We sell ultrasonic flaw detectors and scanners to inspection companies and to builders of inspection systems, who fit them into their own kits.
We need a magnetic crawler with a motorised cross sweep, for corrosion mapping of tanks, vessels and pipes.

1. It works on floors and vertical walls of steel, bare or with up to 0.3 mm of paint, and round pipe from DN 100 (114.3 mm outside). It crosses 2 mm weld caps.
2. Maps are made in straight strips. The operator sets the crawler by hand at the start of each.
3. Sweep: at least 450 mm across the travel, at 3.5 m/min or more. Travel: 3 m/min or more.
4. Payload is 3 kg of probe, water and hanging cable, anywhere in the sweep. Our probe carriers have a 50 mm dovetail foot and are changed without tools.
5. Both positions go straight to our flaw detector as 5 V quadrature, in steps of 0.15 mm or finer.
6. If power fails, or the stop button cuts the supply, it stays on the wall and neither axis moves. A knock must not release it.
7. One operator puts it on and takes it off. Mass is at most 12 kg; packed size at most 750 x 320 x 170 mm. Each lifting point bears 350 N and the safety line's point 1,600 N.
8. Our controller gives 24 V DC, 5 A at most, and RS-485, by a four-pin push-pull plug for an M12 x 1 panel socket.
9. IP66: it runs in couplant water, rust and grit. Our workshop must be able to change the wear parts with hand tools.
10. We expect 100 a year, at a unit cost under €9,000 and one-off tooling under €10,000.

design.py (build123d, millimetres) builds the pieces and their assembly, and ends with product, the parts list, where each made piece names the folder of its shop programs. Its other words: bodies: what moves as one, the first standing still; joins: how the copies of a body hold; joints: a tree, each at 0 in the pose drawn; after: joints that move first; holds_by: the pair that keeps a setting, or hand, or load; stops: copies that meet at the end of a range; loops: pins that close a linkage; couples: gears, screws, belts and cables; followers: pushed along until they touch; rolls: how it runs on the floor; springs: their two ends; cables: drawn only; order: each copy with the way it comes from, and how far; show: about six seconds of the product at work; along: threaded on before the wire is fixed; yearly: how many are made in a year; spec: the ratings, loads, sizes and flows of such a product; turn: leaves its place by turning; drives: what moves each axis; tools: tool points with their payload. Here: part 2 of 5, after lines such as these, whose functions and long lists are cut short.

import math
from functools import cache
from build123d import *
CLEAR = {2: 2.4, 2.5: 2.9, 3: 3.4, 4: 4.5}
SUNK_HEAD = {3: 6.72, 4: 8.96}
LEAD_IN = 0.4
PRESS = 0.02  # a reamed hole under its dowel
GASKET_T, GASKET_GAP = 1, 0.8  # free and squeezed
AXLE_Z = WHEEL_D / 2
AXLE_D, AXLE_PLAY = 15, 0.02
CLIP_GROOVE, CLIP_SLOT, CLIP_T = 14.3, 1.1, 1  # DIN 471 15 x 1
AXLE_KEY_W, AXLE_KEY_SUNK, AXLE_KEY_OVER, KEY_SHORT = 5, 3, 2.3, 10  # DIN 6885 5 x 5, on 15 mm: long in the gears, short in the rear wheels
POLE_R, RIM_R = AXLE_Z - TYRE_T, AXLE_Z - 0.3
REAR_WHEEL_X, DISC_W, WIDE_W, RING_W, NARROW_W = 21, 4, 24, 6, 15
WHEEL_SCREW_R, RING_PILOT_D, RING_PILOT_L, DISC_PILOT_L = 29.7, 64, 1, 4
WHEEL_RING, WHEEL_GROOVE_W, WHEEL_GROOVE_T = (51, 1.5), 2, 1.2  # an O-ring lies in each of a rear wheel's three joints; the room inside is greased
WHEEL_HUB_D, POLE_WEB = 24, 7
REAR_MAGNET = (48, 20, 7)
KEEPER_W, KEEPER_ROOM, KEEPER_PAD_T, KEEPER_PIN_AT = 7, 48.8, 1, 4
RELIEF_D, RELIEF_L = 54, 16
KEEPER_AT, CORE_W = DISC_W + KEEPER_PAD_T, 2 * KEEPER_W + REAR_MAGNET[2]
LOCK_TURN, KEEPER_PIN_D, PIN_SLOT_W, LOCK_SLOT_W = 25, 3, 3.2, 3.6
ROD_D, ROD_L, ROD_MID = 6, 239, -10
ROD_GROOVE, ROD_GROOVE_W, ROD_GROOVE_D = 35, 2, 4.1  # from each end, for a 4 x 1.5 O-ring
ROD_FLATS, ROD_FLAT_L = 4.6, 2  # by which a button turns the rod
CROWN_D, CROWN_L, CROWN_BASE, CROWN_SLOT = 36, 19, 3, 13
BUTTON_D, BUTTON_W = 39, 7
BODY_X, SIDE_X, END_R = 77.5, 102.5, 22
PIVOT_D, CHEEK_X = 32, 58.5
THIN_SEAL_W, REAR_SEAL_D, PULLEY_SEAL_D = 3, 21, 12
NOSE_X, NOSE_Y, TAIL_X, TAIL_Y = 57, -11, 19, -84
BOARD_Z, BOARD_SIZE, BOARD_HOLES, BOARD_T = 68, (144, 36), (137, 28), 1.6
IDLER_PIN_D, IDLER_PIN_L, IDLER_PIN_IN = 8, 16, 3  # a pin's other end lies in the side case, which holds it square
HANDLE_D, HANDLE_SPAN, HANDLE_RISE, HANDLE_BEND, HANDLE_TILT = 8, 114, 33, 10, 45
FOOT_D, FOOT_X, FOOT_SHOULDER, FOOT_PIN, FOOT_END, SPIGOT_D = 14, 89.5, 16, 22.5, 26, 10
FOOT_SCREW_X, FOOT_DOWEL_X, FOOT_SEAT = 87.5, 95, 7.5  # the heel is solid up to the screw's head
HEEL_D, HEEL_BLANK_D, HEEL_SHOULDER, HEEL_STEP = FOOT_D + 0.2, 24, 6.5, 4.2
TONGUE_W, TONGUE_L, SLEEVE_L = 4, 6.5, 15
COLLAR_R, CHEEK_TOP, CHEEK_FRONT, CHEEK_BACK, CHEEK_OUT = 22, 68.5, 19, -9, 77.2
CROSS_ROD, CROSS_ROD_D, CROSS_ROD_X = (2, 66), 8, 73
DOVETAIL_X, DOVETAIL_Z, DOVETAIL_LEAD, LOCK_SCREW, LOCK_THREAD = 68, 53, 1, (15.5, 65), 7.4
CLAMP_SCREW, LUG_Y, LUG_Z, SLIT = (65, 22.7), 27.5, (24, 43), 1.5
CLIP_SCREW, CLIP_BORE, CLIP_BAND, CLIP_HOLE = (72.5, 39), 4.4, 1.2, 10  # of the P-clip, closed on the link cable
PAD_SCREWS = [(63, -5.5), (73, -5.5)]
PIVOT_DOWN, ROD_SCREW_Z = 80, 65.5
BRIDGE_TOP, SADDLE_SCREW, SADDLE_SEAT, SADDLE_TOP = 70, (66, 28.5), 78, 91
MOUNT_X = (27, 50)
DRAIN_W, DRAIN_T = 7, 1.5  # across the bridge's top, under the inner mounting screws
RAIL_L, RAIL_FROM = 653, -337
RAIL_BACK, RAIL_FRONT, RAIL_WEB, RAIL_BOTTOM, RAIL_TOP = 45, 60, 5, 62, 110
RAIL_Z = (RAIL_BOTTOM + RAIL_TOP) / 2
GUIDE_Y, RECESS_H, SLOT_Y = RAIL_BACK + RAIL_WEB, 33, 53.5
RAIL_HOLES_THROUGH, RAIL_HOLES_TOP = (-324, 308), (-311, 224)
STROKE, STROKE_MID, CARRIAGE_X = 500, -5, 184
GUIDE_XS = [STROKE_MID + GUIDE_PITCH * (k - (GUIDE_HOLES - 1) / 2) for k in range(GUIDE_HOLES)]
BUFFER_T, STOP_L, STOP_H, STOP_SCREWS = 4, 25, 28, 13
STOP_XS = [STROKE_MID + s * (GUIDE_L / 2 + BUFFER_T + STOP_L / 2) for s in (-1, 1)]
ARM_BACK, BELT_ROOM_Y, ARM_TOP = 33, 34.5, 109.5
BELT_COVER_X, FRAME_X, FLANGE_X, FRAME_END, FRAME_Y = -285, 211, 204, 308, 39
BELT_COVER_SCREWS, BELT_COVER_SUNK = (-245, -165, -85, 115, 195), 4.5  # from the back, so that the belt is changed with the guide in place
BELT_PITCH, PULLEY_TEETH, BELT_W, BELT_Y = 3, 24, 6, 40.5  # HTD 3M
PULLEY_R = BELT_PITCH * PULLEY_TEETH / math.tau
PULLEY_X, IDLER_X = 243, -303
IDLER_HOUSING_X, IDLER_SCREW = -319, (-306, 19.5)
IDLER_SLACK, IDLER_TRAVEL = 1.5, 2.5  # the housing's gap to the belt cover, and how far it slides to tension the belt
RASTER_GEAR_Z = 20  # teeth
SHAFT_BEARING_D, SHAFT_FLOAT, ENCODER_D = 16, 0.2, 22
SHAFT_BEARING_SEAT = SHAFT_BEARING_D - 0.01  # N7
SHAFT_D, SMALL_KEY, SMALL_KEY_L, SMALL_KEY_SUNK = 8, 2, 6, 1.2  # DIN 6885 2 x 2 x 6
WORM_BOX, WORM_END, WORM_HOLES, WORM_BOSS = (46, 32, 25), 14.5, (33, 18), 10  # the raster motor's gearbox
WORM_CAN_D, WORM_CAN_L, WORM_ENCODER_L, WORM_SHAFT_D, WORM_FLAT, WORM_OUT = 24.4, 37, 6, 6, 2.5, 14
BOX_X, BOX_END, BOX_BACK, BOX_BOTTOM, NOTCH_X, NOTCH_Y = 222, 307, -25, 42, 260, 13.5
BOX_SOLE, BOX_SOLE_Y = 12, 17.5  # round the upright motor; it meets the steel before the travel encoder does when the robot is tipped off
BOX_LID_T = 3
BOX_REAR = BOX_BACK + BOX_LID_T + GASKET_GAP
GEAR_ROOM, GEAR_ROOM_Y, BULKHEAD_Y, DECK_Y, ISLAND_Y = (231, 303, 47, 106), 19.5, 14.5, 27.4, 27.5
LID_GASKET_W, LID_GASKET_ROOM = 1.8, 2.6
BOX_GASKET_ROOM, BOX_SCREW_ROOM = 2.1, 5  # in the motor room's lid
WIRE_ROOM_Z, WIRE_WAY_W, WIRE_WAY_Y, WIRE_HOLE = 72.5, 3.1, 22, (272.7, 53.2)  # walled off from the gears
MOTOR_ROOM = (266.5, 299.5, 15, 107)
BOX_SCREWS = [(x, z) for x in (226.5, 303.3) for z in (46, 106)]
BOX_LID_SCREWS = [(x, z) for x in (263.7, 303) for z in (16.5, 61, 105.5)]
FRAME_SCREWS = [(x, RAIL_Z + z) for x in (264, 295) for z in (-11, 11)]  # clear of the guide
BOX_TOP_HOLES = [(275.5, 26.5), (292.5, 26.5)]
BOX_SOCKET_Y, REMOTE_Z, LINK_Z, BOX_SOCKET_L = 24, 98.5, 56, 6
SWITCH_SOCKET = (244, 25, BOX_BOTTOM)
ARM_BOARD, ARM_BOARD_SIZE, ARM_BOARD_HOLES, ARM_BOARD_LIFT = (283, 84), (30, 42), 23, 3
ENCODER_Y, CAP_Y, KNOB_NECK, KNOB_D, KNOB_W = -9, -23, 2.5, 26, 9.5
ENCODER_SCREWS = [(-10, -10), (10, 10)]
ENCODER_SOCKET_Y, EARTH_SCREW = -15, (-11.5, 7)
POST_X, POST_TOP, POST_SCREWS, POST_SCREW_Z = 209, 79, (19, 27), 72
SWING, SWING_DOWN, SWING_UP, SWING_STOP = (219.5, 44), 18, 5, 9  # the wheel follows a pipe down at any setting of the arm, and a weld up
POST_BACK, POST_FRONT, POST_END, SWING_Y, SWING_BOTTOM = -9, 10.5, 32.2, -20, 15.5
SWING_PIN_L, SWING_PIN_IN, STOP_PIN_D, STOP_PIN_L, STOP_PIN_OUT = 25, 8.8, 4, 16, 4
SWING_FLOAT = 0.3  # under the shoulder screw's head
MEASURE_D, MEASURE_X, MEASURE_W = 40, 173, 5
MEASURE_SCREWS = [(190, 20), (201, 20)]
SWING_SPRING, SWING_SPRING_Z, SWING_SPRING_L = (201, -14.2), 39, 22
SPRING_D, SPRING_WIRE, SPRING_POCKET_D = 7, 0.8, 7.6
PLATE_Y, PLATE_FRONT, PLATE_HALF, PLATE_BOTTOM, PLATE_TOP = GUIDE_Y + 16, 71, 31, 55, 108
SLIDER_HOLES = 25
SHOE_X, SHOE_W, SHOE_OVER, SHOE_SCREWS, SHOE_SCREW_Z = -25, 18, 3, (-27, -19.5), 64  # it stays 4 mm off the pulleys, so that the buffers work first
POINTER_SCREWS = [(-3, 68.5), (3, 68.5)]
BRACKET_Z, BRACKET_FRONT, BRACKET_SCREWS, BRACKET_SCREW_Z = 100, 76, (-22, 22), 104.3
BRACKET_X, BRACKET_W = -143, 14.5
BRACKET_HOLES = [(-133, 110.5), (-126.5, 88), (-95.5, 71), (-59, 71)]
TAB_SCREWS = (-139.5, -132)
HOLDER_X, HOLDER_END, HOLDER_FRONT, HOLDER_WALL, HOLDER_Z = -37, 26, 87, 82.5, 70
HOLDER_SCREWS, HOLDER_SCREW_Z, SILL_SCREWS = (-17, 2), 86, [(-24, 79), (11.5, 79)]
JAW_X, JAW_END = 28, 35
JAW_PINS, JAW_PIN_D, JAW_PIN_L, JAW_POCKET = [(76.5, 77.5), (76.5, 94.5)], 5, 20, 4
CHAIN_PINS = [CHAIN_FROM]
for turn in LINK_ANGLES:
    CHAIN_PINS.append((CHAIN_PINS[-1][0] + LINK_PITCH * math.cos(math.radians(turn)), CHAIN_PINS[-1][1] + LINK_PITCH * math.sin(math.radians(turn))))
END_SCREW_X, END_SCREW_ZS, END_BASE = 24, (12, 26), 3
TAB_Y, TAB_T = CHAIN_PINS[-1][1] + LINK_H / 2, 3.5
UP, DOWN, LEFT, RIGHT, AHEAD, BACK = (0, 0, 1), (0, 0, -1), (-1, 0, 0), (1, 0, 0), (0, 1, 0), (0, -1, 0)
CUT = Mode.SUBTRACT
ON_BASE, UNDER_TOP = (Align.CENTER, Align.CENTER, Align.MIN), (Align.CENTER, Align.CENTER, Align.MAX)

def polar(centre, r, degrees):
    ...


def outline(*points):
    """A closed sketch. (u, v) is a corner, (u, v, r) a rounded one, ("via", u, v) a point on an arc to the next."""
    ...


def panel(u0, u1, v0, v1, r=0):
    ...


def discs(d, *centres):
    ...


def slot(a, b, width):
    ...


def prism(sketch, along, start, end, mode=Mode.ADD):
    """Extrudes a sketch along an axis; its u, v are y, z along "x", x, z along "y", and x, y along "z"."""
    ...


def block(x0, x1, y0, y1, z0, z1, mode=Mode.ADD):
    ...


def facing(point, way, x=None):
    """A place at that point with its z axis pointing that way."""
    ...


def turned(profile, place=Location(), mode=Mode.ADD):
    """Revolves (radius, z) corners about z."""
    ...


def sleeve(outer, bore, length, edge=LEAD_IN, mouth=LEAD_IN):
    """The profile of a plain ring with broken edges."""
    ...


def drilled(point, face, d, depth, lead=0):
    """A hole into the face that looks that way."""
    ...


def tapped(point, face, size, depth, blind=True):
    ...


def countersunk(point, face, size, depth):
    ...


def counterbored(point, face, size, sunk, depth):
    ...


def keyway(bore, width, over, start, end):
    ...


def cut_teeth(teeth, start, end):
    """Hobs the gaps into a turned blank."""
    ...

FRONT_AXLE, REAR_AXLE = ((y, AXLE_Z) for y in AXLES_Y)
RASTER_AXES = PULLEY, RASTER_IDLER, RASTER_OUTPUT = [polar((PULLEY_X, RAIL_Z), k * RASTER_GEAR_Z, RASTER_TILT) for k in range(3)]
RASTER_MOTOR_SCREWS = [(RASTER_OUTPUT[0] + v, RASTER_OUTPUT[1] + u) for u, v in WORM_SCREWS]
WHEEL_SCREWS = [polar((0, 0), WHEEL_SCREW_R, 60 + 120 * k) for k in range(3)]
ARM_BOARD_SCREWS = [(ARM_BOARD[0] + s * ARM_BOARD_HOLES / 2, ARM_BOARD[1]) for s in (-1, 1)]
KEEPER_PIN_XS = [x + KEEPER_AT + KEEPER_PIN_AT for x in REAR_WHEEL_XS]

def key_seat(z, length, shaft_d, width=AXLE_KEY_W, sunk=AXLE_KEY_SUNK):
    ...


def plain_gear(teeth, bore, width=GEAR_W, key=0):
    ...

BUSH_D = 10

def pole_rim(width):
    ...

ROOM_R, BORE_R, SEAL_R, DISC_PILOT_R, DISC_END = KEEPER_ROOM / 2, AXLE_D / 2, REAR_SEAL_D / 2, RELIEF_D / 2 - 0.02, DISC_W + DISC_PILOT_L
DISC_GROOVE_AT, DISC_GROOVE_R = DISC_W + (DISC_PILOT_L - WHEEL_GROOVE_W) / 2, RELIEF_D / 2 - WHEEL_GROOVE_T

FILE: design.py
DISC_PROFILE = [(SEAL_R + 0.3, 0), (RIM_R - 0.5, 0), (RIM_R, 0.5), (RIM_R, DISC_W), (DISC_PILOT_R, DISC_W), (DISC_PILOT_R, DISC_GROOVE_AT), (DISC_GROOVE_R, DISC_GROOVE_AT),
                (DISC_GROOVE_R, DISC_GROOVE_AT + WHEEL_GROOVE_W), (DISC_PILOT_R, DISC_GROOVE_AT + WHEEL_GROOVE_W), (DISC_PILOT_R, DISC_END - 0.3), (DISC_PILOT_R - 0.3, DISC_END),
                (ROOM_R, DISC_END), (ROOM_R, KEEPER_AT), (BORE_R + 0.3, KEEPER_AT), (BORE_R, KEEPER_AT - 0.3), (BORE_R, THIN_SEAL_W), (SEAL_R, THIN_SEAL_W), (SEAL_R, 0.3)]


def round_the_hub():
    return discs(KEEPER_ROOM, (0, 0)) - discs(WHEEL_HUB_D, (0, 0))


def make_wheel_disc():
    with BuildPart() as disc:
        turned(DISC_PROFILE)
        prism(round_the_hub(), "z", DISC_W, KEEPER_AT, CUT)  # the pad's seat
        for x, y in WHEEL_SCREWS:
            countersunk((x, y, 0), DOWN, 3, DISC_W)
    return disc.part


RING_SEAT_AT = WIDE_W - RING_PILOT_L
WIDE_POLE_PROFILE = [(RELIEF_D / 2 + 0.5, 0), *pole_rim(WIDE_W), (RING_PILOT_D / 2, WIDE_W), (RING_PILOT_D / 2, RING_SEAT_AT), (ROOM_R + 0.3, RING_SEAT_AT), (ROOM_R, RING_SEAT_AT - 0.3),
                     (ROOM_R, RELIEF_L + 0.3), (ROOM_R + 0.3, RELIEF_L), (RELIEF_D / 2, RELIEF_L), (RELIEF_D / 2, 0.5)]


def make_wide_pole():
    with BuildPart() as pole:
        turned(WIDE_POLE_PROFILE)
        for x, y in WHEEL_SCREWS:
            drilled((x, y, 0), DOWN, CLEAR[3], WIDE_W)
    return pole.part


POLE_HUB_Z, POLE_SEAL_Z = NARROW_W - THIN_SEAL_W - KEY_SHORT, NARROW_W - THIN_SEAL_W
NARROW_POLE_PROFILE = [(ROOM_R + 0.3, 0), *pole_rim(NARROW_W), (SEAL_R + 0.3, NARROW_W), (SEAL_R, NARROW_W - 0.3), (SEAL_R, POLE_SEAL_Z), (BORE_R, POLE_SEAL_Z),
                       (BORE_R, POLE_HUB_Z + 0.3), (BORE_R + 0.3, POLE_HUB_Z), (ROOM_R, POLE_HUB_Z), (ROOM_R, 0.3)]


def make_narrow_pole():
    with BuildPart() as pole:
        turned(NARROW_POLE_PROFILE)
        prism(round_the_hub(), "z", POLE_HUB_Z, NARROW_W - POLE_WEB, CUT)
        keyway(AXLE_D, AXLE_KEY_W, AXLE_KEY_OVER, 0, NARROW_W)  # it ends behind the wheel's seal
        for x, y in WHEEL_SCREWS:
            tapped((x, y, 0), DOWN, 3, 7.5)
    return pole.part


RING_PILOT_R, RING_SEAM = RING_PILOT_D / 2 - 0.03, 0.1
RING_PROFILE = [(ROOM_R + 0.1, -RING_PILOT_L), (RING_PILOT_R - 0.3, -RING_PILOT_L), (RING_PILOT_R, 0.3 - RING_PILOT_L), (RING_PILOT_R, RING_SEAM), (RIM_R - 0.3, RING_SEAM), (RIM_R, RING_SEAM + 0.3),
                (RIM_R, RING_W - 0.3), (RIM_R - 0.3, RING_W), (ROOM_R + 0.1, RING_W)]
RING_GROOVE_ZS = (-RING_PILOT_L, RING_W - WHEEL_GROOVE_T)


def make_wheel_ring():
    middle = sum(WHEEL_RING)
    with BuildPart() as ring:
        turned(RING_PROFILE)
        for z in RING_GROOVE_ZS:
            prism(discs(middle + WHEEL_GROOVE_W, (0, 0)) - discs(middle - WHEEL_GROOVE_W, (0, 0)), "z", z, z + WHEEL_GROOVE_T, CUT)
        for x, y in WHEEL_SCREWS:
            drilled((x, y, RING_W), UP, CLEAR[3], RING_W + RING_PILOT_L)
    return ring.part


KEEPER_R, KEEPER_BORE_R, HUB_ROOM_R = REAR_MAGNET[0] / 2, REAR_MAGNET[1] / 2, WHEEL_HUB_D / 2 + 0.4
CLIP_ROOM, KEEPER_LIP, PLUNGER_HOLE = CLIP_T + 0.3, 0.6, 4.2
CORE_SLEEVE_L, SLEEVE_PIN_AT = CORE_W - KEEPER_W + KEEPER_LIP - CLIP_ROOM, KEEPER_PIN_AT - CLIP_ROOM


def keeper_profile(recess):
    """Its recess clears a circlip, or the narrow pole's hub."""
    return [(HUB_ROOM_R, 0), (KEEPER_R - LEAD_IN, 0), (KEEPER_R, LEAD_IN), (KEEPER_R, KEEPER_W), (KEEPER_BORE_R, KEEPER_W), (KEEPER_BORE_R, recess), (HUB_ROOM_R, recess)]


KEEPER_PROFILE, PLAIN_KEEPER_PROFILE = keeper_profile(CLIP_ROOM), keeper_profile(KEEPER_W - KEEPER_LIP)
CORE_SLEEVE_PROFILE = sleeve(REAR_MAGNET[1] - 0.1, AXLE_D + 0.06, CORE_SLEEVE_L, 0.2, 0.3)


def make_keeper():
    with BuildPart() as keeper:
        turned(KEEPER_PROFILE)
        drilled((0, KEEPER_R, KEEPER_PIN_AT), AHEAD, KEEPER_PIN_D - PRESS, 2 * KEEPER_R)
        tapped((-KEEPER_R, 0, KEEPER_PIN_AT), LEFT, 4, KEEPER_R, blind=False)
    return keeper.part


def make_plain_keeper():
    with BuildPart() as keeper:
        turned(PLAIN_KEEPER_PROFILE)
    return keeper.part


def make_core_sleeve():
    """It centres a magnet and its keepers, and slides on the axle."""
    with BuildPart() as bush:
        turned(CORE_SLEEVE_PROFILE)
        drilled((0, KEEPER_BORE_R, SLEEVE_PIN_AT), AHEAD, KEEPER_PIN_D + 0.2, 2 * KEEPER_BORE_R)
        drilled((-KEEPER_BORE_R, 0, SLEEVE_PIN_AT), LEFT, PLUNGER_HOLE, KEEPER_BORE_R)
    return bush.part


def make_keeper_pad():
    with BuildPart() as pad:
        with BuildSketch():
            Circle(KEEPER_R - 1)
            Circle(HUB_ROOM_R + 0.6, mode=CUT)
        extrude(amount=KEEPER_PAD_T)
    return pad.part


def pin_profile(d, length, edge=LEAD_IN):
    return [(0, 0), (d / 2 - edge, 0), (d / 2, edge), (d / 2, length - edge), (d / 2 - edge, length), (0, length)]


ROD_HALF = [(ROD_D / 2, ROD_L / 2 - ROD_GROOVE - ROD_GROOVE_W), (ROD_GROOVE_D / 2, ROD_L / 2 - ROD_GROOVE - ROD_GROOVE_W), (ROD_GROOVE_D / 2, ROD_L / 2 - ROD_GROOVE), (ROD_D / 2, ROD_L / 2 - ROD_GROOVE),
            (ROD_D / 2, ROD_L / 2 - 1), (ROD_D / 2 - LEAD_IN, ROD_L / 2), (0, ROD_L / 2)]
PUSH_ROD_PROFILE = [(r, -z) for r, z in ROD_HALF[::-1]] + ROD_HALF


def make_push_rod():
    with BuildPart() as rod:
        turned(PUSH_ROD_PROFILE)
        for pin in KEEPER_PIN_XS:
            drilled((0, ROD_D / 2, pin - ROD_MID), AHEAD, KEEPER_PIN_D + 0.03, ROD_D)
        for end, face in ((-1, DOWN), (1, UP)):
            tapped((0, 0, end * ROD_L / 2), face, 3, 9.5)
            for side in (-1, 1):
                block(-ROD_D, ROD_D, side * ROD_FLATS / 2, side * ROD_D, end * (ROD_L / 2 - ROD_FLAT_L - 0.3), end * ROD_L / 2, CUT)
    return rod.part


CROWN_PROFILE = [(15, 0), (CROWN_D / 2 - 0.5, 0), (CROWN_D / 2, 0.5), (CROWN_D / 2, CROWN_L), (CLEAR[3] / 2, CROWN_L), (CLEAR[3] / 2, CROWN_L - CROWN_BASE), (15, CROWN_L - CROWN_BASE)]


def make_button_crown():
    half_length, half_width, floor = ROD_D / 2 + 0.15, ROD_FLATS / 2 + 0.05, CROWN_L - CROWN_BASE
    with BuildPart() as crown:
        turned(CROWN_PROFILE)
        with BuildSketch():
            with PolarLocations(CROWN_D / 2, 3, start_angle=75):
                RectangleRounded(16, CROWN_SLOT, 3.2)
        extrude(amount=CROWN_L, mode=CUT)
        prism(panel(-half_length, half_length, -half_width, half_width, 1.6), "z", floor, floor + ROD_FLAT_L, CUT)  # takes the rod's flats
    return crown.part


BUTTON_PROFILE = [(CLEAR[3] / 2, 0), (BUTTON_D / 2 - 0.5, 0), (BUTTON_D / 2, 0.5), (BUTTON_D / 2, BUTTON_W - 1.5), (BUTTON_D / 2 - 1.5, BUTTON_W), (SUNK_HEAD[3] / 2, BUTTON_W),
                  (CLEAR[3] / 2, BUTTON_W - (SUNK_HEAD[3] - CLEAR[3]) / 2)]


def make_button_cap():
    with BuildPart() as cap:
        turned(BUTTON_PROFILE)
    return cap.part


# ======== Handles: z runs up the leg, and +x leans down and outward ========

FOOT_PROFILE = [(0, -FOOT_D / 2), (HEEL_BLANK_D / 2, -FOOT_D / 2), (HEEL_BLANK_D / 2, HEEL_SHOULDER), (FOOT_D / 2, HEEL_SHOULDER), (FOOT_D / 2, FOOT_SHOULDER - 0.3), (FOOT_D / 2 - 0.3, FOOT_SHOULDER),
                (SPIGOT_D / 2, FOOT_SHOULDER), (SPIGOT_D / 2, FOOT_END - 0.4), (SPIGOT_D / 2 - 0.4, FOOT_END), (0, FOOT_END)]


def forked_foot():
    with BuildPart() as foot:
        turned(FOOT_PROFILE)
        block(-FOOT_D, FOOT_D, -TONGUE_W / 2 - 0.05, TONGUE_W / 2 + 0.05, FOOT_PIN - HANDLE_D / 2 - 0.05, FOOT_END, CUT)
        block(-FOOT_D, 1, -TONGUE_W / 2 - 0.05, TONGUE_W / 2 + 0.05, FOOT_SHOULDER + 0.5, FOOT_END, CUT)  # room to fold
        drilled((0, SPIGOT_D / 2, FOOT_PIN), AHEAD, 3 - PRESS, SPIGOT_D)
    return foot.part


def make_handle_foot():
    sole, screw_x = Plane(Rot(0, -HANDLE_TILT, 0)), FOOT_SCREW_X - FOOT_X
    with BuildPart() as foot:
        add(forked_foot())
        extrude(sole * slot((screw_x, 0), (2 * FOOT_END, 0), HEEL_D), amount=FOOT_END, mode=Mode.INTERSECT)
        with Locations(sole):
            block(-FOOT_D, screw_x + HEEL_STEP, -FOOT_D, FOOT_D, FOOT_SEAT, FOOT_END, CUT)
            drilled((screw_x, 0, FOOT_SEAT), UP, CLEAR[4], FOOT_SEAT)
            drilled((FOOT_DOWEL_X - FOOT_X, 0, 0), DOWN, 3.1, 4)
    return foot.part


def handle_blank():
    half, tail = HANDLE_SPAN / 2, -HANDLE_D / 2
    with BuildPart() as rod:
        with BuildLine(Plane.YZ):
            FilletPolyline((-half, tail), (-half, HANDLE_RISE), (half, HANDLE_RISE), (half, tail), radius=HANDLE_BEND)
        with BuildSketch(Plane.XY.offset(tail)):
            with Locations((0, -half)):
                Circle(HANDLE_D / 2)
        sweep()
    return rod.part


def make_handle():
    r = HANDLE_D / 2
    with BuildPart() as handle:
        add(handle_blank())
        for y in (-HANDLE_SPAN / 2, HANDLE_SPAN / 2):  # a tongue at each end; its square corner is the stop
            for side in (-1, 1):
                block(-r, r, y + side * TONGUE_W / 2, y + side * HANDLE_D, -r, TONGUE_L, CUT)
            prism(panel(-r - 1, 0, -r - 1, 0) - discs(2 * r, (0, 0)), "y", y - r, y + r, CUT)
            drilled((0, y + r, 0), AHEAD, 3.03, HANDLE_D)
    return handle.part


SLEEVE_LAND = FOOT_END - FOOT_SHOULDER + 0.2
SLEEVE_GROOVE, SLEEVE_GROOVE_W, SLEEVE_GROOVE_D = 12, 2, 10.5  # for a 7.5 x 1.5 O-ring, whose drag holds the sleeve
SLEEVE_PROFILE = [(5.35, 0), (FOOT_D / 2 - 0.3, 0), (FOOT_D / 2, 0.3), (FOOT_D / 2, SLEEVE_L - 0.5), (FOOT_D / 2 - 0.5, SLEEVE_L), (4.65, SLEEVE_L), (4.65, SLEEVE_GROOVE), (4.1, SLEEVE_GROOVE),
                  (4.1, SLEEVE_LAND), (5.05, SLEEVE_LAND), (5.05, 0.3)]


def make_lock_sleeve():
    with BuildPart() as lock:
        turned(SLEEVE_PROFILE)
        drilled((0, 0, SLEEVE_GROOVE), DOWN, SLEEVE_GROOVE_D, SLEEVE_GROOVE_W)
    return lock.part


# ======== Arm pivot ========

def dovetail(x, play, neck_y):
    """A tongue's plan, or with play its groove's, with the neck rounded into the face at neck_y."""
    neck, head, root = 3 + play, 5.6 + play, CHEEK_FRONT - 6.5 - play
    return [(x - neck, neck_y, 1.7 - play), (x - head, root, 1.5 + play), (x + head, root, 1.5 + play), (x + neck, neck_y, 1.7 - play)]


def dovetail_edges(part, z):
    """Those round the tongues or the groove, and along the face beside them, at that height."""
    return [e for e in part.edges().filter_by_position(Axis.Z, z, z).filter_by_position(Axis.Y, CHEEK_FRONT - 7, CHEEK_FRONT + 0.2) if e.bounding_box().size.Z < 0.01 and e.bounding_box().size.Y < 7]


def cheek(hand):
    rim = lambda degrees, r=COLLAR_R: polar(FRONT_AXLE, r, degrees)
    on_rim = lambda y: AXLE_Z + math.sqrt(COLLAR_R**2 - y**2)
    with BuildPart() as part:
        prism(outline((CHEEK_FRONT, CHEEK_TOP), (CHEEK_BACK, CHEEK_TOP), (CHEEK_BACK, on_rim(CHEEK_BACK), 3.2), ("via", *rim(200)), (*rim(285), 3.2), rim(292, 28), rim(304, 28),
                      (LUG_Y, LUG_Z[0] - 6, 3), (LUG_Y, LUG_Z[0]), (LUG_Y, LUG_Z[1], 1), (CHEEK_FRONT, LUG_Z[1])), "x", CHEEK_X, CHEEK_OUT)
        drilled((CHEEK_OUT, *FRONT_AXLE), RIGHT, PIVOT_D, CHEEK_OUT - CHEEK_X, LEAD_IN)
        block(CHEEK_X, CHEEK_OUT, 0, LUG_Y, AXLE_Z - SLIT / 2, AXLE_Z + SLIT / 2, CUT)  # the collar's slit
        drilled((*CLAMP_SCREW, LUG_Z[1]), UP, CLEAR[4], LUG_Z[1] - AXLE_Z)
        tapped((*CLAMP_SCREW, AXLE_Z - SLIT / 2), UP, 4, 9)
        prism(outline((CHEEK_X, CHEEK_FRONT + 2), (CHEEK_X, CHEEK_FRONT), *dovetail(DOVETAIL_X, 0.1, CHEEK_FRONT), (CHEEK_OUT, CHEEK_FRONT), (CHEEK_OUT, CHEEK_FRONT + 2)), "z", DOVETAIL_Z, CHEEK_TOP, CUT)
        chamfer(dovetail_edges(part, CHEEK_TOP), DOVETAIL_LEAD)
        drilled((CHEEK_X, *LOCK_SCREW), LEFT, CLEAR[3], DOVETAIL_X - CHEEK_X)
        drilled((CHEEK_X, *CROSS_ROD), LEFT, CROSS_ROD_D + 0.1, CROSS_ROD_X - CHEEK_X)
        tapped((DOVETAIL_X, CHEEK_BACK, ROD_SCREW_Z), BACK, 3, CROSS_ROD[0] - CHEEK_BACK, blind=False)
        drilled((DOVETAIL_X - 2, 9, CHEEK_TOP), UP, 2.6, 4)
        for x, y in PAD_SCREWS:
            tapped((x, y, CHEEK_TOP), UP, 2, 5)
        if hand > 0:
            tapped((CLIP_SCREW[0], LUG_Y, CLIP_SCREW[1]), AHEAD, 4, 7)
        else:
            mirror(about=Plane.YZ, mode=Mode.REPLACE)
    return part.part


def make_right_cheek():
    return cheek(1)


def make_left_cheek():
    return cheek(-1)


CROSS_ROD_PROFILE = pin_profile(CROSS_ROD_D, 2 * CROSS_ROD_X, 0.3)


def make_cross_rod():
    with BuildPart() as rod:
        turned(CROSS_ROD_PROFILE)
    return rod.part


PAD_T = 2


def make_stop_pad():
    half = (PAD_SCREWS[1][0] - PAD_SCREWS[0][0]) / 2
    with BuildPart() as pad:
        prism(panel(-8.5, 8.5, -5.1, 3, 1), "z", 0, PAD_T)
        prism(discs(CLEAR[2], (-half, 0), (half, 0)), "z", 0, PAD_T, CUT)
    return pad.part


def make_bridge():
    back = CHEEK_FRONT + 0.1
    with BuildPart() as bridge:
        prism(outline((-BODY_X, ARM_BACK), (-BODY_X, back), *dovetail(-DOVETAIL_X, 0, back), (-NOSE_X, back), (0, 22.5), (NOSE_X, back), *dovetail(DOVETAIL_X, 0, back), (BODY_X, back), (BODY_X, ARM_BACK)),
              "z", DOVETAIL_Z, BRIDGE_TOP)
        block(-NOSE_X, NOSE_X, back, ARM_BACK, DOVETAIL_Z, 58, CUT)  # room for the guard and the arm's lead
        chamfer(dovetail_edges(bridge, DOVETAIL_Z), DOVETAIL_LEAD)
        for side, face in ((-1, RIGHT), (1, LEFT)):
            tapped((side * (DOVETAIL_X - 6), *LOCK_SCREW), face, 3, LOCK_THREAD)  # blind, so that the outer flank stays whole
            drilled((side * CLAMP_SCREW[0], CLAMP_SCREW[1], BRIDGE_TOP), UP, 4.6, BRIDGE_TOP - DOVETAIL_Z)  # the key reaches the collar's screw
            tapped((side * SADDLE_SCREW[0], SADDLE_SCREW[1], BRIDGE_TOP), UP, 4, 10)
            block(side * MOUNT_X[0] - DRAIN_W / 2, side * MOUNT_X[0] + DRAIN_W / 2, back, ARM_BACK, BRIDGE_TOP - DRAIN_T, BRIDGE_TOP, CUT)
    return bridge.part


def make_saddle():
    with BuildPart() as saddle:
        prism(outline((-BODY_X, ARM_BACK), (-BODY_X, 25), (-55, 25), (-55, 27.5), (0, 30.5), (55, 27.5), (55, 25), (BODY_X, 25), (BODY_X, ARM_BACK)), "z", BRIDGE_TOP, SADDLE_TOP)
        for side in (-1, 1):
            block(side * 55, side * BODY_X, 24, ARM_BACK, SADDLE_SEAT, SADDLE_TOP, CUT)
            drilled((side * SADDLE_SCREW[0], SADDLE_SCREW[1], SADDLE_SEAT), UP, CLEAR[4], SADDLE_SEAT - BRIDGE_TOP)
            for x in MOUNT_X:
                counterbored((side * x, 25, RAIL_Z), BACK, 4, 4.5, ARM_BACK - 25)
    return saddle.part


# ======== Raster arm: rail ========

def rail_section():
    """15 x 48, with a recess for the guide and a slot for M3 square nuts above and below."""
    def nut_slot(z, way):
        corners = [(1.6, 0), (1.6, 1.6), (3, 1.6), (3, 4.6), (-3, 4.6), (-3, 1.6), (-1.6, 1.6), (-1.6, 0)]
        return [(SLOT_Y - way * u, z + way * v) for u, v in corners]
    low, high = RAIL_Z - RECESS_H / 2, RAIL_Z + RECESS_H / 2
    return [(RAIL_BACK, RAIL_BOTTOM + 0.5), (RAIL_BACK + 0.5, RAIL_BOTTOM), *nut_slot(RAIL_BOTTOM, 1), (RAIL_FRONT - 0.8, RAIL_BOTTOM), (RAIL_FRONT, RAIL_BOTTOM + 0.8), (RAIL_FRONT, low), (GUIDE_Y, low),
            (GUIDE_Y, high), (RAIL_FRONT, high), (RAIL_FRONT, RAIL_TOP - 0.8), (RAIL_FRONT - 0.8, RAIL_TOP), *nut_slot(RAIL_TOP, -1), (RAIL_BACK + 0.5, RAIL_TOP), (RAIL_BACK, RAIL_TOP - 0.5)]


def rail_blank():
    with BuildPart() as bar:
        prism(outline(*rail_section()), "x", RAIL_FROM, RAIL_FROM + RAIL_L)
    return bar.part


STOP_SCREW_XS = [x + s * STOP_SCREWS / 2 for x in STOP_XS for s in (-1, 1)]
IDLER_SCREWS = [(IDLER_SCREW[0], RAIL_Z + s * IDLER_SCREW[1]) for s in (-1, 1)]


def make_rail():
    with BuildPart() as rail:
        add(rail_blank())
        for x in GUIDE_XS + STOP_SCREW_XS:
            tapped((x, GUIDE_Y, RAIL_Z), AHEAD, 3, RAIL_WEB, blind=False)
        for x in BELT_COVER_SCREWS:
            tapped((x, GUIDE_Y, RAIL_Z), AHEAD, 4, RAIL_WEB, blind=False)
        for x, z in FRAME_SCREWS:
            countersunk((x, GUIDE_Y, z), AHEAD, 3, RAIL_WEB)
        for x, z in IDLER_SCREWS:
            tapped((x, RAIL_BACK, z), BACK, 3, 7)
        for x in RAIL_HOLES_THROUGH:
            drilled((x, SLOT_Y, RAIL_TOP), UP, 4.1, RAIL_TOP - RAIL_BOTTOM)
        for x in RAIL_HOLES_TOP:
            drilled((x, SLOT_Y, RAIL_TOP), UP, 4.1, RAIL_TOP - RAIL_Z)
    return rail.part


def belt_cover_section():
    """A hood over the belt's upper run, a rib between the runs, and a skirt behind the lower run."""
    shoulder = [polar((ARM_BACK + 4, ARM_TOP - 4), 4, 90 + 15 * k) for k in range(7)]
    return [(ARM_BACK, RAIL_BOTTOM), (BELT_ROOM_Y, RAIL_BOTTOM), (BELT_ROOM_Y, RAIL_Z - 5), (RAIL_BACK, RAIL_Z - 5), (RAIL_BACK, RAIL_Z + 5), (ARM_BACK + 3, RAIL_Z + 5),
            (ARM_BACK + 3, ARM_TOP - 4), (RAIL_BACK, ARM_TOP - 4), (RAIL_BACK, ARM_TOP), *shoulder]


def belt_cover_blank():
    with BuildPart() as bar:
        prism(outline(*belt_cover_section()), "x", BELT_COVER_X, FRAME_X - 0.5)
    return bar.part


def make_belt_cover():
    with BuildPart() as cover:
        add(belt_cover_blank())
        block(FLANGE_X - 0.5, FRAME_X, ARM_BACK, FRAME_Y + 0.3, RAIL_BOTTOM, ARM_TOP, CUT)
        for x in BELT_COVER_SCREWS:
            counterbored((x, ARM_BACK, RAIL_Z), BACK, 4, BELT_COVER_SUNK, RAIL_BACK - ARM_BACK)
        for x in (*MOUNT_X, *(-x for x in MOUNT_X)):
            tapped((x, ARM_BACK, RAIL_Z), BACK, 4, RAIL_BACK - ARM_BACK, blind=False)
    return cover.part


IDLER_W, IDLER_BORE = 8.4, 8


def make_idler_housing():
    end = BELT_COVER_X - IDLER_SLACK
    with BuildPart() as housing:
        prism(panel(IDLER_HOUSING_X, end, RAIL_BOTTOM, ARM_TOP, 1), "y", ARM_BACK, RAIL_BACK)
        prism(slot((IDLER_X, RAIL_Z), (end + 10, RAIL_Z), 28), "y", BELT_Y - IDLER_W / 2 - 0.3, RAIL_BACK, CUT)
        prism(panel(IDLER_X + 10, end + 10, RAIL_BOTTOM - 10, RAIL_Z - 5, 2), "y", BELT_ROOM_Y, RAIL_BACK, CUT)  # the shoe runs in here
        prism(discs(10.5, (IDLER_X, RAIL_Z)), "y", ARM_BACK, BELT_Y - IDLER_W / 2)
        turned(pin_profile(IDLER_BORE - 0.04, BELT_Y + IDLER_W / 2 - ARM_BACK), facing((IDLER_X, ARM_BACK, RAIL_Z), AHEAD))  # it slides into the idler, which the rail keeps on
        for x, z in IDLER_SCREWS:  # slots to tension the belt
            prism(slot((x - IDLER_SLACK, z), (x + IDLER_TRAVEL, z), CLEAR[3]), "y", ARM_BACK, RAIL_BACK, CUT)
            prism(slot((x - IDLER_SLACK, z), (x + IDLER_TRAVEL, z), 6.2), "y", ARM_BACK, ARM_BACK + 4.5, CUT)
    return housing.part


def make_end_stop():
    with BuildPart() as stop:
        prism(panel(-STOP_L / 2, STOP_L / 2, -STOP_H / 2, STOP_H / 2, 1), "z", 0, RAIL_FRONT + 0.5 - GUIDE_Y)
        for side in (-1, 1):
            drilled((side * STOP_SCREWS / 2, 0, 0), DOWN, CLEAR[3], 11)
    return stop.part


def make_buffer():
    with BuildPart() as pad:
        prism(panel(-4.5, 4.5, -STOP_H / 2 + 1, STOP_H / 2 - 1, 1), "z", 0, BUFFER_T)
    return pad.part


# ======== Raster arm: drive box ========

def pulley_room():
    """Round the pulley, open toward the belt and below the lower run."""
    return outline((FLANGE_X - 5, RAIL_Z + 15), (PULLEY_X, RAIL_Z + 15), ("via", PULLEY_X + 15, RAIL_Z), (PULLEY_X, RAIL_Z - 15), (PULLEY_X - 8, RAIL_Z - 15),
                   (PULLEY_X - 8, PLATE_BOTTOM - 2, 3.2), (FLANGE_X - 5, PLATE_BOTTOM - 2))


def make_pulley_frame():
    with BuildPart() as frame:
        prism(panel(FRAME_X, FRAME_END, RAIL_BOTTOM, ARM_TOP, 0.5), "y", FRAME_Y, RAIL_BACK)
        prism(pulley_room(), "y", FRAME_Y, RAIL_BACK, CUT)
        for x, z in FRAME_SCREWS:
            drilled((x, RAIL_BACK, z), AHEAD, CLEAR[3], RAIL_BACK - FRAME_Y)
    return frame.part


def gear_box_room(play=0):
    x0, x1, z0, z1 = GEAR_ROOM
    return outline((x0 + play, z0 + play, 7 - play), (x1 - play, z0 + play, 11 - play), (x1 - play, z1 - play, 11 - play), (x0 + play, z1 - play, 7 - play))

def make_gear_lid():
    seal_end = ISLAND_Y + 5 + THIN_SEAL_W + 0.4
    with BuildPart() as lid:
        prism(outline((FLANGE_X, RAIL_BOTTOM), (BOX_X, RAIL_BOTTOM, 3.2), (BOX_X, BOX_BOTTOM, 2), (FRAME_END, BOX_BOTTOM, 2), (FRAME_END, RAIL_TOP, 1), (FLANGE_X, RAIL_TOP)), "y", ARM_BACK, FRAME_Y)
        prism(gear_box_room(0.05), "y", ISLAND_Y, ARM_BACK)  # the pilot, which shuts the gears' pocket and the wires' way
        prism(pulley_room(), "y", BELT_ROOM_Y, FRAME_Y, CUT)
        prism(discs(PULLEY_SEAL_D + 4, PULLEY), "y", BELT_ROOM_Y, seal_end)
        drilled((PULLEY_X, ISLAND_Y, RAIL_Z), BACK, SHAFT_BEARING_SEAT, 5, LEAD_IN)  # 688
        drilled((PULLEY_X, seal_end, RAIL_Z), AHEAD, PULLEY_SEAL_D, seal_end - ISLAND_Y, LEAD_IN)
        drilled((RASTER_IDLER[0], ISLAND_Y, RASTER_IDLER[1]), BACK, IDLER_PIN_D + 0.02, 5.5, LEAD_IN)
        drilled((RASTER_OUTPUT[0], ISLAND_Y, RASTER_OUTPUT[1]), BACK, WORM_SHAFT_D + 1, 2)
        for x, z in BOX_SCREWS:
            countersunk((x, FRAME_Y, z), AHEAD, 3, FRAME_Y - ARM_BACK)
        for x, z in FRAME_SCREWS:
            tapped((x, FRAME_Y, z), AHEAD, 3, 6)
    return lid.part


def make_drive_box():
    x0, x1, z0, z1 = GEAR_ROOM
    way_x, way_z = x1 - WIRE_WAY_W, z1 - WIRE_WAY_W
    with BuildPart() as box:
        prism(panel(BOX_X, BOX_END, BOX_BOTTOM, RAIL_TOP, 1.5), "y", NOTCH_Y, ARM_BACK)
        prism(panel(NOTCH_X, BOX_END, BOX_SOLE, RAIL_TOP, 1.5), "y", BOX_REAR, BOX_SOLE_Y)
        prism(gear_box_room(-LID_GASKET_ROOM), "y", ARM_BACK - GASKET_GAP, ARM_BACK, CUT)  # the lid bears on the metal round its gasket
        prism(gear_box_room(), "y", DECK_Y, ARM_BACK, CUT)
        prism(slot(PULLEY, RASTER_OUTPUT, RASTER_GEAR_Z + 3.2) + discs(6.6, *RASTER_MOTOR_SCREWS[:2]), "y", GEAR_ROOM_Y, DECK_Y, CUT)  # the gears' own pocket
        prism(outline((x0, z0, 7), (x1, z0, 11), (x1, WIRE_ROOM_Z, 3.2), (x0, WIRE_ROOM_Z, 3.2)), "y", GEAR_ROOM_Y, DECK_Y, CUT)  # the wires' room
        prism(outline((x0, way_z - 10, 1.6), (x0, z1, 7), (x1, z1, 11), (x1, WIRE_ROOM_Z - 5), (way_x, WIRE_ROOM_Z - 5), (way_x, way_z, 11 - WIRE_WAY_W), (x0 + 10, way_z, 5)),
              "y", WIRE_WAY_Y, DECK_Y, CUT)  # the way from the upper socket
        prism(motor_room(), "y", BOX_REAR, BULKHEAD_Y, CUT)
        drilled((PULLEY_X, GEAR_ROOM_Y, RAIL_Z), AHEAD, SHAFT_BEARING_SEAT, 5, LEAD_IN)  # 688
        drilled((PULLEY_X, GEAR_ROOM_Y, RAIL_Z), AHEAD, ENCODER_PILOT, GEAR_ROOM_Y - NOTCH_Y)
        drilled((RASTER_IDLER[0], GEAR_ROOM_Y, RASTER_IDLER[1]), AHEAD, IDLER_PIN_D - PRESS, IDLER_PIN_IN, LEAD_IN)
        drilled((RASTER_OUTPUT[0], GEAR_ROOM_Y, RASTER_OUTPUT[1]), AHEAD, WORM_BOSS + 0.03, GEAR_ROOM_Y - BULKHEAD_Y)
        for x, z in RASTER_MOTOR_SCREWS:
            counterbored((x, GEAR_ROOM_Y, z), AHEAD, 3, 3, GEAR_ROOM_Y - BULKHEAD_Y)
        drilled((WIRE_HOLE[0], GEAR_ROOM_Y, WIRE_HOLE[1]), AHEAD, 12, GEAR_ROOM_Y - BULKHEAD_Y)  # the sockets' leads and their plugs pass here before the motor goes in
        for x, z in BOX_SCREWS:
            tapped((x, ARM_BACK, z), AHEAD, 3, 7)
        for x, z in BOX_LID_SCREWS:
            tapped((x, BOX_REAR, z), BACK, 3, 7)
        for u, v in ENCODER_SCREWS:
            tapped((PULLEY_X + u, NOTCH_Y, RAIL_Z + v), BACK, 2.5, 3.7)
        tapped((BOX_X, BOX_SOCKET_Y, REMOTE_Z), LEFT, 9, x0 - BOX_X - 1)
        drilled((BOX_X, BOX_SOCKET_Y, REMOTE_Z), LEFT, 8.3, x0 - BOX_X + 2)
        tapped((BOX_X, BOX_SOCKET_Y, LINK_Z), LEFT, 9, x0 - BOX_X + 1, blind=False)
        tapped(SWITCH_SOCKET, DOWN, 9, z0 - BOX_BOTTOM, blind=False)
        for y in POST_SCREWS:
            tapped((BOX_X, y, POST_SCREW_Z), LEFT, 3, 6)
        for x, y in BOX_TOP_HOLES:
            drilled((x, y, RAIL_TOP), UP, 2.1, 2.5)
    return box.part


def motor_room(wider=0):
    x0, x1, z0, z1 = MOTOR_ROOM
    return panel(x0 - wider, x1 + wider, z0 - wider, z1 + wider, 5.2 + wider)


def make_box_lid():
    with BuildPart() as lid:
        prism(panel(NOTCH_X, BOX_END, BOX_SOLE, RAIL_TOP, 1.5), "y", BOX_BACK, BOX_REAR)
        prism(motor_room(BOX_GASKET_ROOM) + discs(BOX_SCREW_ROOM, *BOX_LID_SCREWS), "y", BOX_BACK + BOX_LID_T, BOX_REAR, CUT)  # the rim bears on the box, round the gasket
        for x, z in ARM_BOARD_SCREWS:
            prism(discs(6, (x, z)), "y", BOX_BACK + BOX_LID_T, BOX_BACK + BOX_LID_T + ARM_BOARD_LIFT)
            tapped((x, BOX_BACK + BOX_LID_T + ARM_BOARD_LIFT, z), AHEAD, 2, 4.2)
        for x, z in BOX_LID_SCREWS:
            countersunk((x, BOX_BACK, z), BACK, 3, BOX_LID_T)
    return lid.part


def make_gear_lid_gasket():
    with BuildPart() as gasket:
        prism(gear_box_room(-LID_GASKET_W) - gear_box_room(), "z", 0, GASKET_T)
    return gasket.part


def make_box_lid_gasket():
    with BuildPart() as gasket:
        prism(motor_room(LID_GASKET_W) - motor_room(), "z", 0, GASKET_T)
        prism(discs(3.2, *BOX_LID_SCREWS), "z", 0, GASKET_T, CUT)
    return gasket.part


def make_arm_board():
    with BuildPart() as board:
        with BuildSketch():
            RectangleRounded(*ARM_BOARD_SIZE, 4)
            with GridLocations(ARM_BOARD_HOLES, 1, 2, 1):
                Circle(1.1, mode=CUT)
        extrude(amount=BOARD_T)
    return board.part


# The raster encoder's parts are drawn about the pulley shaft, with z toward the rail and y down.
HOUSING_Y, CAP_L = ENCODER_Y + GASKET_GAP, ENCODER_Y - CAP_Y
ENCODER_L = NOTCH_Y - GASKET_GAP - HOUSING_Y
ENCODER_W, ENCODER_FLOOR, ENCODER_HOLES, ENCODER_PILOT = 12, 4, (-8.2, 8.2), 13
ENCODER_BACK = HOUSING_Y + ENCODER_L - ENCODER_FLOOR - ENCODER_W
ENCODER_MAGNET, ENCODER_GAP = 4, 0.8  # the encoder reads a magnet in the shaft's end, and touches nothing that turns
CAP_FLOOR, CAP_SEAL_D, CAP_SEAL_W = 5.5, 9, 1.2  # for a 6 x 1.5 O-ring

RASTER_GEAR_Y, RASTER_GEAR_L, SHAFT_FROM, SHAFT_TO = GEAR_ROOM_Y + 1, 6.5, ENCODER_BACK + ENCODER_W + ENCODER_GAP, BELT_Y + 4
RASTER_KEY_Y, SHAFT_R = RASTER_GEAR_Y + RASTER_GEAR_L / 2, SHAFT_D / 2 - 0.01
SHIM_T = ISLAND_Y - RASTER_GEAR_Y - RASTER_GEAR_L - SHAFT_FLOAT
PULLEY_SHAFT_PROFILE = [(0, SHAFT_FROM), (SHAFT_R - 0.3, SHAFT_FROM), (SHAFT_R, SHAFT_FROM + 0.3), (SHAFT_R, GEAR_ROOM_Y), (5, GEAR_ROOM_Y), (5, RASTER_GEAR_Y), (SHAFT_R, RASTER_GEAR_Y),
                        (SHAFT_R, SHAFT_TO - 1), (SHAFT_R - 0.5, SHAFT_TO), (0, SHAFT_TO)]


def make_pulley_shaft():
    with BuildPart() as shaft:
        turned(PULLEY_SHAFT_PROFILE)
        for y in (RASTER_KEY_Y, BELT_Y):
            key_seat(y, SMALL_KEY_L, SHAFT_D, SMALL_KEY, SMALL_KEY_SUNK)
        drilled((0, 0, SHAFT_FROM), DOWN, ENCODER_MAGNET + 0.1, ENCODER_MAGNET)
    return shaft.part


def make_raster_gear():
    return plain_gear(RASTER_GEAR_Z, SHAFT_D, RASTER_GEAR_L, SMALL_KEY)


def make_raster_idler():
    return plain_gear(RASTER_GEAR_Z, BUSH_D)


MOTOR_GEAR_BORE, MOTOR_GEAR_FLAT, MOTOR_GEAR_L = WORM_SHAFT_D + 0.05, WORM_FLAT + 0.03, 7.4


def motor_gear_blank(bore, stock=0):
    tip = RASTER_GEAR_Z / 2 + 1
    return [(bore / 2, -stock), (tip, -stock), (tip, MOTOR_GEAR_L + stock), (bore / 2, MOTOR_GEAR_L + stock)]


def make_motor_gear():
    with BuildPart() as gear:
        turned(motor_gear_blank(2 * MOTOR_GEAR_FLAT - 0.5))
        prism(discs(MOTOR_GEAR_BORE, (0, 0)) & panel(-MOTOR_GEAR_BORE, MOTOR_GEAR_FLAT, -MOTOR_GEAR_BORE, MOTOR_GEAR_BORE), "z", 0, MOTOR_GEAR_L, CUT)
        cut_teeth(RASTER_GEAR_Z, 0, MOTOR_GEAR_L)
    return gear.part


def make_encoder_housing():
    land = ENCODER_L + GASKET_GAP
    with BuildPart() as housing:
        prism(outline((-16, -16, 1.5), (16, -16, 6), (16, 16, 6), (-16, 16, 1.5)), "z", 0, ENCODER_L)
        prism(discs(ENCODER_D - 0.6, (0, 0)), "z", ENCODER_L, land)  # bears on the box, inside the gasket
        prism(discs(ENCODER_PILOT - 0.04, (0, 0)), "z", land, land + 0.8)
        drilled((0, 0, 0), DOWN, ENCODER_D + 0.1, ENCODER_L - ENCODER_FLOOR, LEAD_IN)
        for u in ENCODER_HOLES:
            tapped((u, 0, 0), DOWN, 2.5, land, blind=False)
        drilled((0, 0, 0), DOWN, SHAFT_D + 0.6, land + 0.8)
        for u, v in ENCODER_SCREWS:
            drilled((u, -v, 0), DOWN, CLEAR[2.5], ENCODER_L)
        drilled((EARTH_SCREW[0], -16, EARTH_SCREW[1] - HOUSING_Y), BACK, 6.2, 1.7)
        tapped((EARTH_SCREW[0], -14.3, EARTH_SCREW[1] - HOUSING_Y), BACK, 3, 5)
    return housing.part


def cap_outline():
    return outline((-14, -15, 1.5), (14, -15, 4), (14, 15, 4), (-14, 15, 1.5))


def make_encoder_gasket():
    with BuildPart() as gasket:
        prism(cap_outline() - discs(ENCODER_D, (0, 0)) - discs(2.7, *((u, -v) for u, v in ENCODER_SCREWS)), "z", 0, GASKET_T)
    return gasket.part


def make_encoder_cap():
    with BuildPart() as cap:
        prism(cap_outline(), "z", 0, CAP_L)
        drilled((0, 0, CAP_L), UP, 19, CAP_L - CAP_FLOOR)
        tapped((0, 0, 0), DOWN, 5, CAP_FLOOR, blind=False)  # a pin reaches the encoder's zero button here; the knob shuts the hole
        drilled((0, 0, 0), DOWN, CAP_SEAL_D, CAP_SEAL_W)
        for u, v in ENCODER_SCREWS:
            counterbored((u, -v, 0), DOWN, 2.5, 4.5, CAP_L)
        tapped((-14, 0, ENCODER_SOCKET_Y - CAP_Y), LEFT, 9, 7.3)
    return cap.part


KNOB_L, KNOB_STUD_IN, KNOB_STUD_L = KNOB_W + KNOB_NECK, 6.5, 12
KNOB_PROFILE = [(0, 0), (KNOB_D / 2 - 1, 0), (KNOB_D / 2, 1), (KNOB_D / 2, KNOB_W - 0.5), (KNOB_D / 2 - 0.5, KNOB_W), (6, KNOB_W), (6, KNOB_L), (0, KNOB_L)]


def make_knob():
    with BuildPart() as knob:
        turned(KNOB_PROFILE)
        with PolarLocations(KNOB_D / 2 + 3, 6, start_angle=30):
            Cylinder(4.2, KNOB_W, align=ON_BASE, mode=CUT)
        tapped((0, 0, KNOB_L), UP, 5, KNOB_STUD_IN + 1.3)
    return knob.part


# ======== Travel encoder ========

def make_encoder_post():
    x, z = SWING
    spring_top, foot = SWING_SPRING_Z + SWING_SPRING_L, z - SWING_STOP - 5
    with BuildPart() as post:
        block(POST_X, BOX_X, POST_BACK, POST_END, POST_SCREW_Z - 6, POST_TOP)
        prism(outline((POST_X, POST_SCREW_Z - 6), (POST_X, z), (POST_X + 3, foot), (BOX_X + 4, foot), (BOX_X + 4, POST_SCREW_Z - 6)), "y", POST_BACK, POST_FRONT)
        block(x - 5, BOX_X + 4, SWING_Y + 0.5, POST_BACK, foot, z - 4.5)  # carries the stop pin up to the arm
        prism(outline((SWING_SPRING[0] - 5.5, SWING_Y + 0.5, 2), (POST_X + 6, SWING_Y + 0.5, 2), (POST_X + 6, POST_BACK), (SWING_SPRING[0] - 5.5, POST_BACK, 2)), "z", spring_top - 4, spring_top + 3)
        drilled((*SWING_SPRING, spring_top - 4), DOWN, SPRING_POCKET_D, 4)
        drilled((x, POST_BACK, z), BACK, 6, SWING_PIN_IN)  # the pivot's shoulder is carried in this bore
        tapped((x, POST_BACK, z), BACK, 5, POST_FRONT - POST_BACK, blind=False)
        drilled((x, SWING_Y + 0.5, z - SWING_STOP), BACK, STOP_PIN_D - PRESS, STOP_PIN_L - STOP_PIN_OUT + 0.5)
        for y in POST_SCREWS:
            counterbored((POST_X, y, POST_SCREW_Z), LEFT, 3, 5.5, BOX_X - POST_X)
    return post.part


def make_swing_arm():
    x, z = SWING
    left, pad = MEASURE_X + 13, MEASURE_X + 33
    with BuildPart() as arm:
        prism(panel(x - 8.5, x + 10, z - SWING_STOP - 5, z + 8, 2), "y", SWING_Y - 9, SWING_Y)
        prism(outline((left, SWING_BOTTOM, 2), (pad, SWING_BOTTOM, 2), (x, z - SWING_STOP - 3), (x, 42), (left, 42, 2)), "y", SWING_Y - 4.5, SWING_Y)
        prism(panel(left, pad, SWING_BOTTOM, 42, 2), "y", SWING_Y, -13)
        prism(panel(left, pad, 36, 42, 2), "y", -13, -8)
        drilled((x, SWING_Y, z), AHEAD, 6.03, 9, 0.3)
        drilled((x, SWING_Y - 9, z), BACK, 10.5, 9 - (SWING_PIN_L - SWING_PIN_IN + SWING_Y - POST_BACK) + SWING_FLOAT)
        down, up = (polar(SWING, SWING_STOP, a - 90) for a in (-SWING_DOWN, SWING_UP))
        drilled(((down[0] + up[0]) / 2, SWING_Y, (down[1] + up[1]) / 2), AHEAD, round(STOP_PIN_D + math.dist(down, up), 1), STOP_PIN_OUT + 0.5)  # the stop pin's play sets the swing
        drilled((*SWING_SPRING, 42), UP, SPRING_POCKET_D, 42 - SWING_SPRING_Z)
        for u, v in MEASURE_SCREWS:
            countersunk((u, SWING_Y - 4.5, v), BACK, 3, 11.5)
    return arm.part


MEASURE_PROFILE = [(SUNK_HEAD[3] / 2, 0), (MEASURE_D / 2 - 0.5, 0), (MEASURE_D / 2, 0.5), (MEASURE_D / 2, MEASURE_W - 0.5), (MEASURE_D / 2 - 0.5, MEASURE_W), (2.5, MEASURE_W), (2.5, SUNK_HEAD[3] / 2 - 2.5)]


def make_measuring_wheel():  # its rim is knurled
    with BuildPart() as wheel:
        turned(MEASURE_PROFILE)
    return wheel.part


JAW_SPRING_L = JAW_POCKET + JAW_X - HOLDER_END


def coil(length):
    with BuildPart() as spring:
        Cylinder(SPRING_D / 2, length, align=ON_BASE)
        Cylinder(SPRING_D / 2 - SPRING_WIRE, length, align=ON_BASE, mode=CUT)
    return spring.part


def make_swing_spring():
    return coil(SWING_SPRING_L)


def make_jaw_spring():
    return coil(JAW_SPRING_L)


# ======== Carriage ========

SLIDER_SCREWS = [(i * SLIDER_HOLES / 2, RAIL_Z + j * SLIDER_HOLES / 2) for i in (-1, 1) for j in (-1, 1)]


def make_carriage_plate():
    thick = PLATE_FRONT - PLATE_Y
    with BuildPart() as plate:
        prism(outline((-PLATE_HALF, PLATE_BOTTOM, 1), (SHOE_X + 12, PLATE_BOTTOM, 2), (SHOE_X + 20, RAIL_Z - 18, 6), (PLATE_HALF, RAIL_Z - 18, 2), (PLATE_HALF, PLATE_TOP, 1), (-PLATE_HALF, PLATE_TOP, 1)), "y", PLATE_Y, PLATE_FRONT)
        for x, z in SLIDER_SCREWS:
            countersunk((x, PLATE_FRONT, z), AHEAD, 3, thick)
        for x in SHOE_SCREWS:
            drilled((x, PLATE_FRONT, SHOE_SCREW_Z), AHEAD, CLEAR[3], thick)
        for x in HOLDER_SCREWS:
            tapped((x, PLATE_FRONT, HOLDER_SCREW_Z), AHEAD, 4, thick, blind=False)
        for x in BRACKET_SCREWS:
            tapped((x, PLATE_FRONT, BRACKET_SCREW_Z), AHEAD, 3, thick, blind=False)
        for x, y in POINTER_SCREWS:
            tapped((x, y, PLATE_TOP), UP, 2, 5)
    return plate.part


BELT_BACK, BELT_LAND, BELT_TOOTH = 0.85, 0.38, 1.17  # from the pitch line, HTD 3M
BELT_SLOT, BELT_GROOVE_D, BELT_GROOVE_SUNK, SHOE_TEETH = 1.3, 1.9, 0.35, 6
SHOE_GROOVES = [(SHOE_X + BELT_PITCH * (k - (SHOE_TEETH - 1) / 2), RAIL_Z - PULLEY_R + BELT_LAND + BELT_GROOVE_SUNK) for k in range(SHOE_TEETH)]


def make_belt_shoe():
    x0, x1, run = SHOE_X - SHOE_W / 2, SHOE_X + SHOE_W / 2, RAIL_Z - PULLEY_R
    with BuildPart() as shoe:
        prism(outline((BELT_ROOM_Y + 0.5, PLATE_BOTTOM, 1), (PLATE_Y, PLATE_BOTTOM), (PLATE_Y, RAIL_Z - 18, 0.5), (RAIL_FRONT + 0.7, RAIL_Z - 18, 0.5), (RAIL_FRONT + 0.7, RAIL_BOTTOM - 1.5, 3.2), (RAIL_BACK - 0.7, RAIL_BOTTOM - 1.5, 3.2),
                      (RAIL_BACK - 0.7, run + SHOE_OVER, 0.5), (BELT_ROOM_Y + 0.5, run + SHOE_OVER, 0.5)), "x", x0, x1)
        block(x0, x1, BELT_Y - BELT_W / 2 - 0.1, RAIL_BACK, run - BELT_BACK, run - BELT_BACK + BELT_SLOT, CUT)
        prism(discs(BELT_GROOVE_D, *SHOE_GROOVES), "y", BELT_ROOM_Y, RAIL_BACK, CUT)  # the slot keeps the belt's teeth in these grooves
        for x in SHOE_SCREWS:
            tapped((x, PLATE_Y, SHOE_SCREW_Z), AHEAD, 3, PLATE_Y - RAIL_FRONT, blind=False)
        drilled((SHOE_X, SLOT_Y, RAIL_BOTTOM - 1.5), UP, 4.1, 2)
    return shoe.part


def make_pointer():
    with BuildPart() as pointer:
        prism(panel(-6, 6, 63.5, PLATE_FRONT - 0.1, 0.8), "z", 0, 1.5)
        prism(discs(CLEAR[2], *POINTER_SCREWS), "z", 0, 1.5, CUT)
    return pointer.part


def make_chain_bracket():
    x0, x1, back, end = BRACKET_X, BRACKET_X + BRACKET_W, RAIL_FRONT + 2, -PLATE_HALF - 0.5
    knee, elbow, rib = 91, 96.5, 3.5  # the crank runs at 45 degrees
    with BuildPart() as bracket:
        prism(outline((JAW_X, PLATE_FRONT), (JAW_X, BRACKET_FRONT), (x1 + elbow - BRACKET_FRONT, BRACKET_FRONT, 3.2), (x1, elbow, 3.2), (x1, TAB_Y), (x0, TAB_Y), (x0, knee), (x0 + knee - back, back),
                      (end, back), (end, PLATE_FRONT)), "z", BRACKET_Z, RAIL_TOP)
        prism(outline((end - 7, back + rib, 1.7), (end - 7, 90), (x1 + 10, TAB_Y - 12), (x0 + rib, TAB_Y - 12, 1.7), (x0 + rib, knee + 1.5, 1.7), (x0 + knee - back + 1.5, back + rib, 1.7)), "z", RAIL_TOP - 5, RAIL_TOP, CUT)
        for x, y in BRACKET_HOLES:
            drilled((x, y, RAIL_TOP), UP, 6, RAIL_TOP - BRACKET_Z)
        for x in BRACKET_SCREWS:
            countersunk((x, BRACKET_FRONT, BRACKET_SCREW_Z), AHEAD, 3, BRACKET_FRONT - PLATE_FRONT)
        for x in TAB_SCREWS:
            tapped((x, TAB_Y, BRACKET_Z + 5), AHEAD, 3, 8)
    return bracket.part


END_X = CHAIN_PINS[-1][0] - CARRIAGE_X + END_SCREW_X
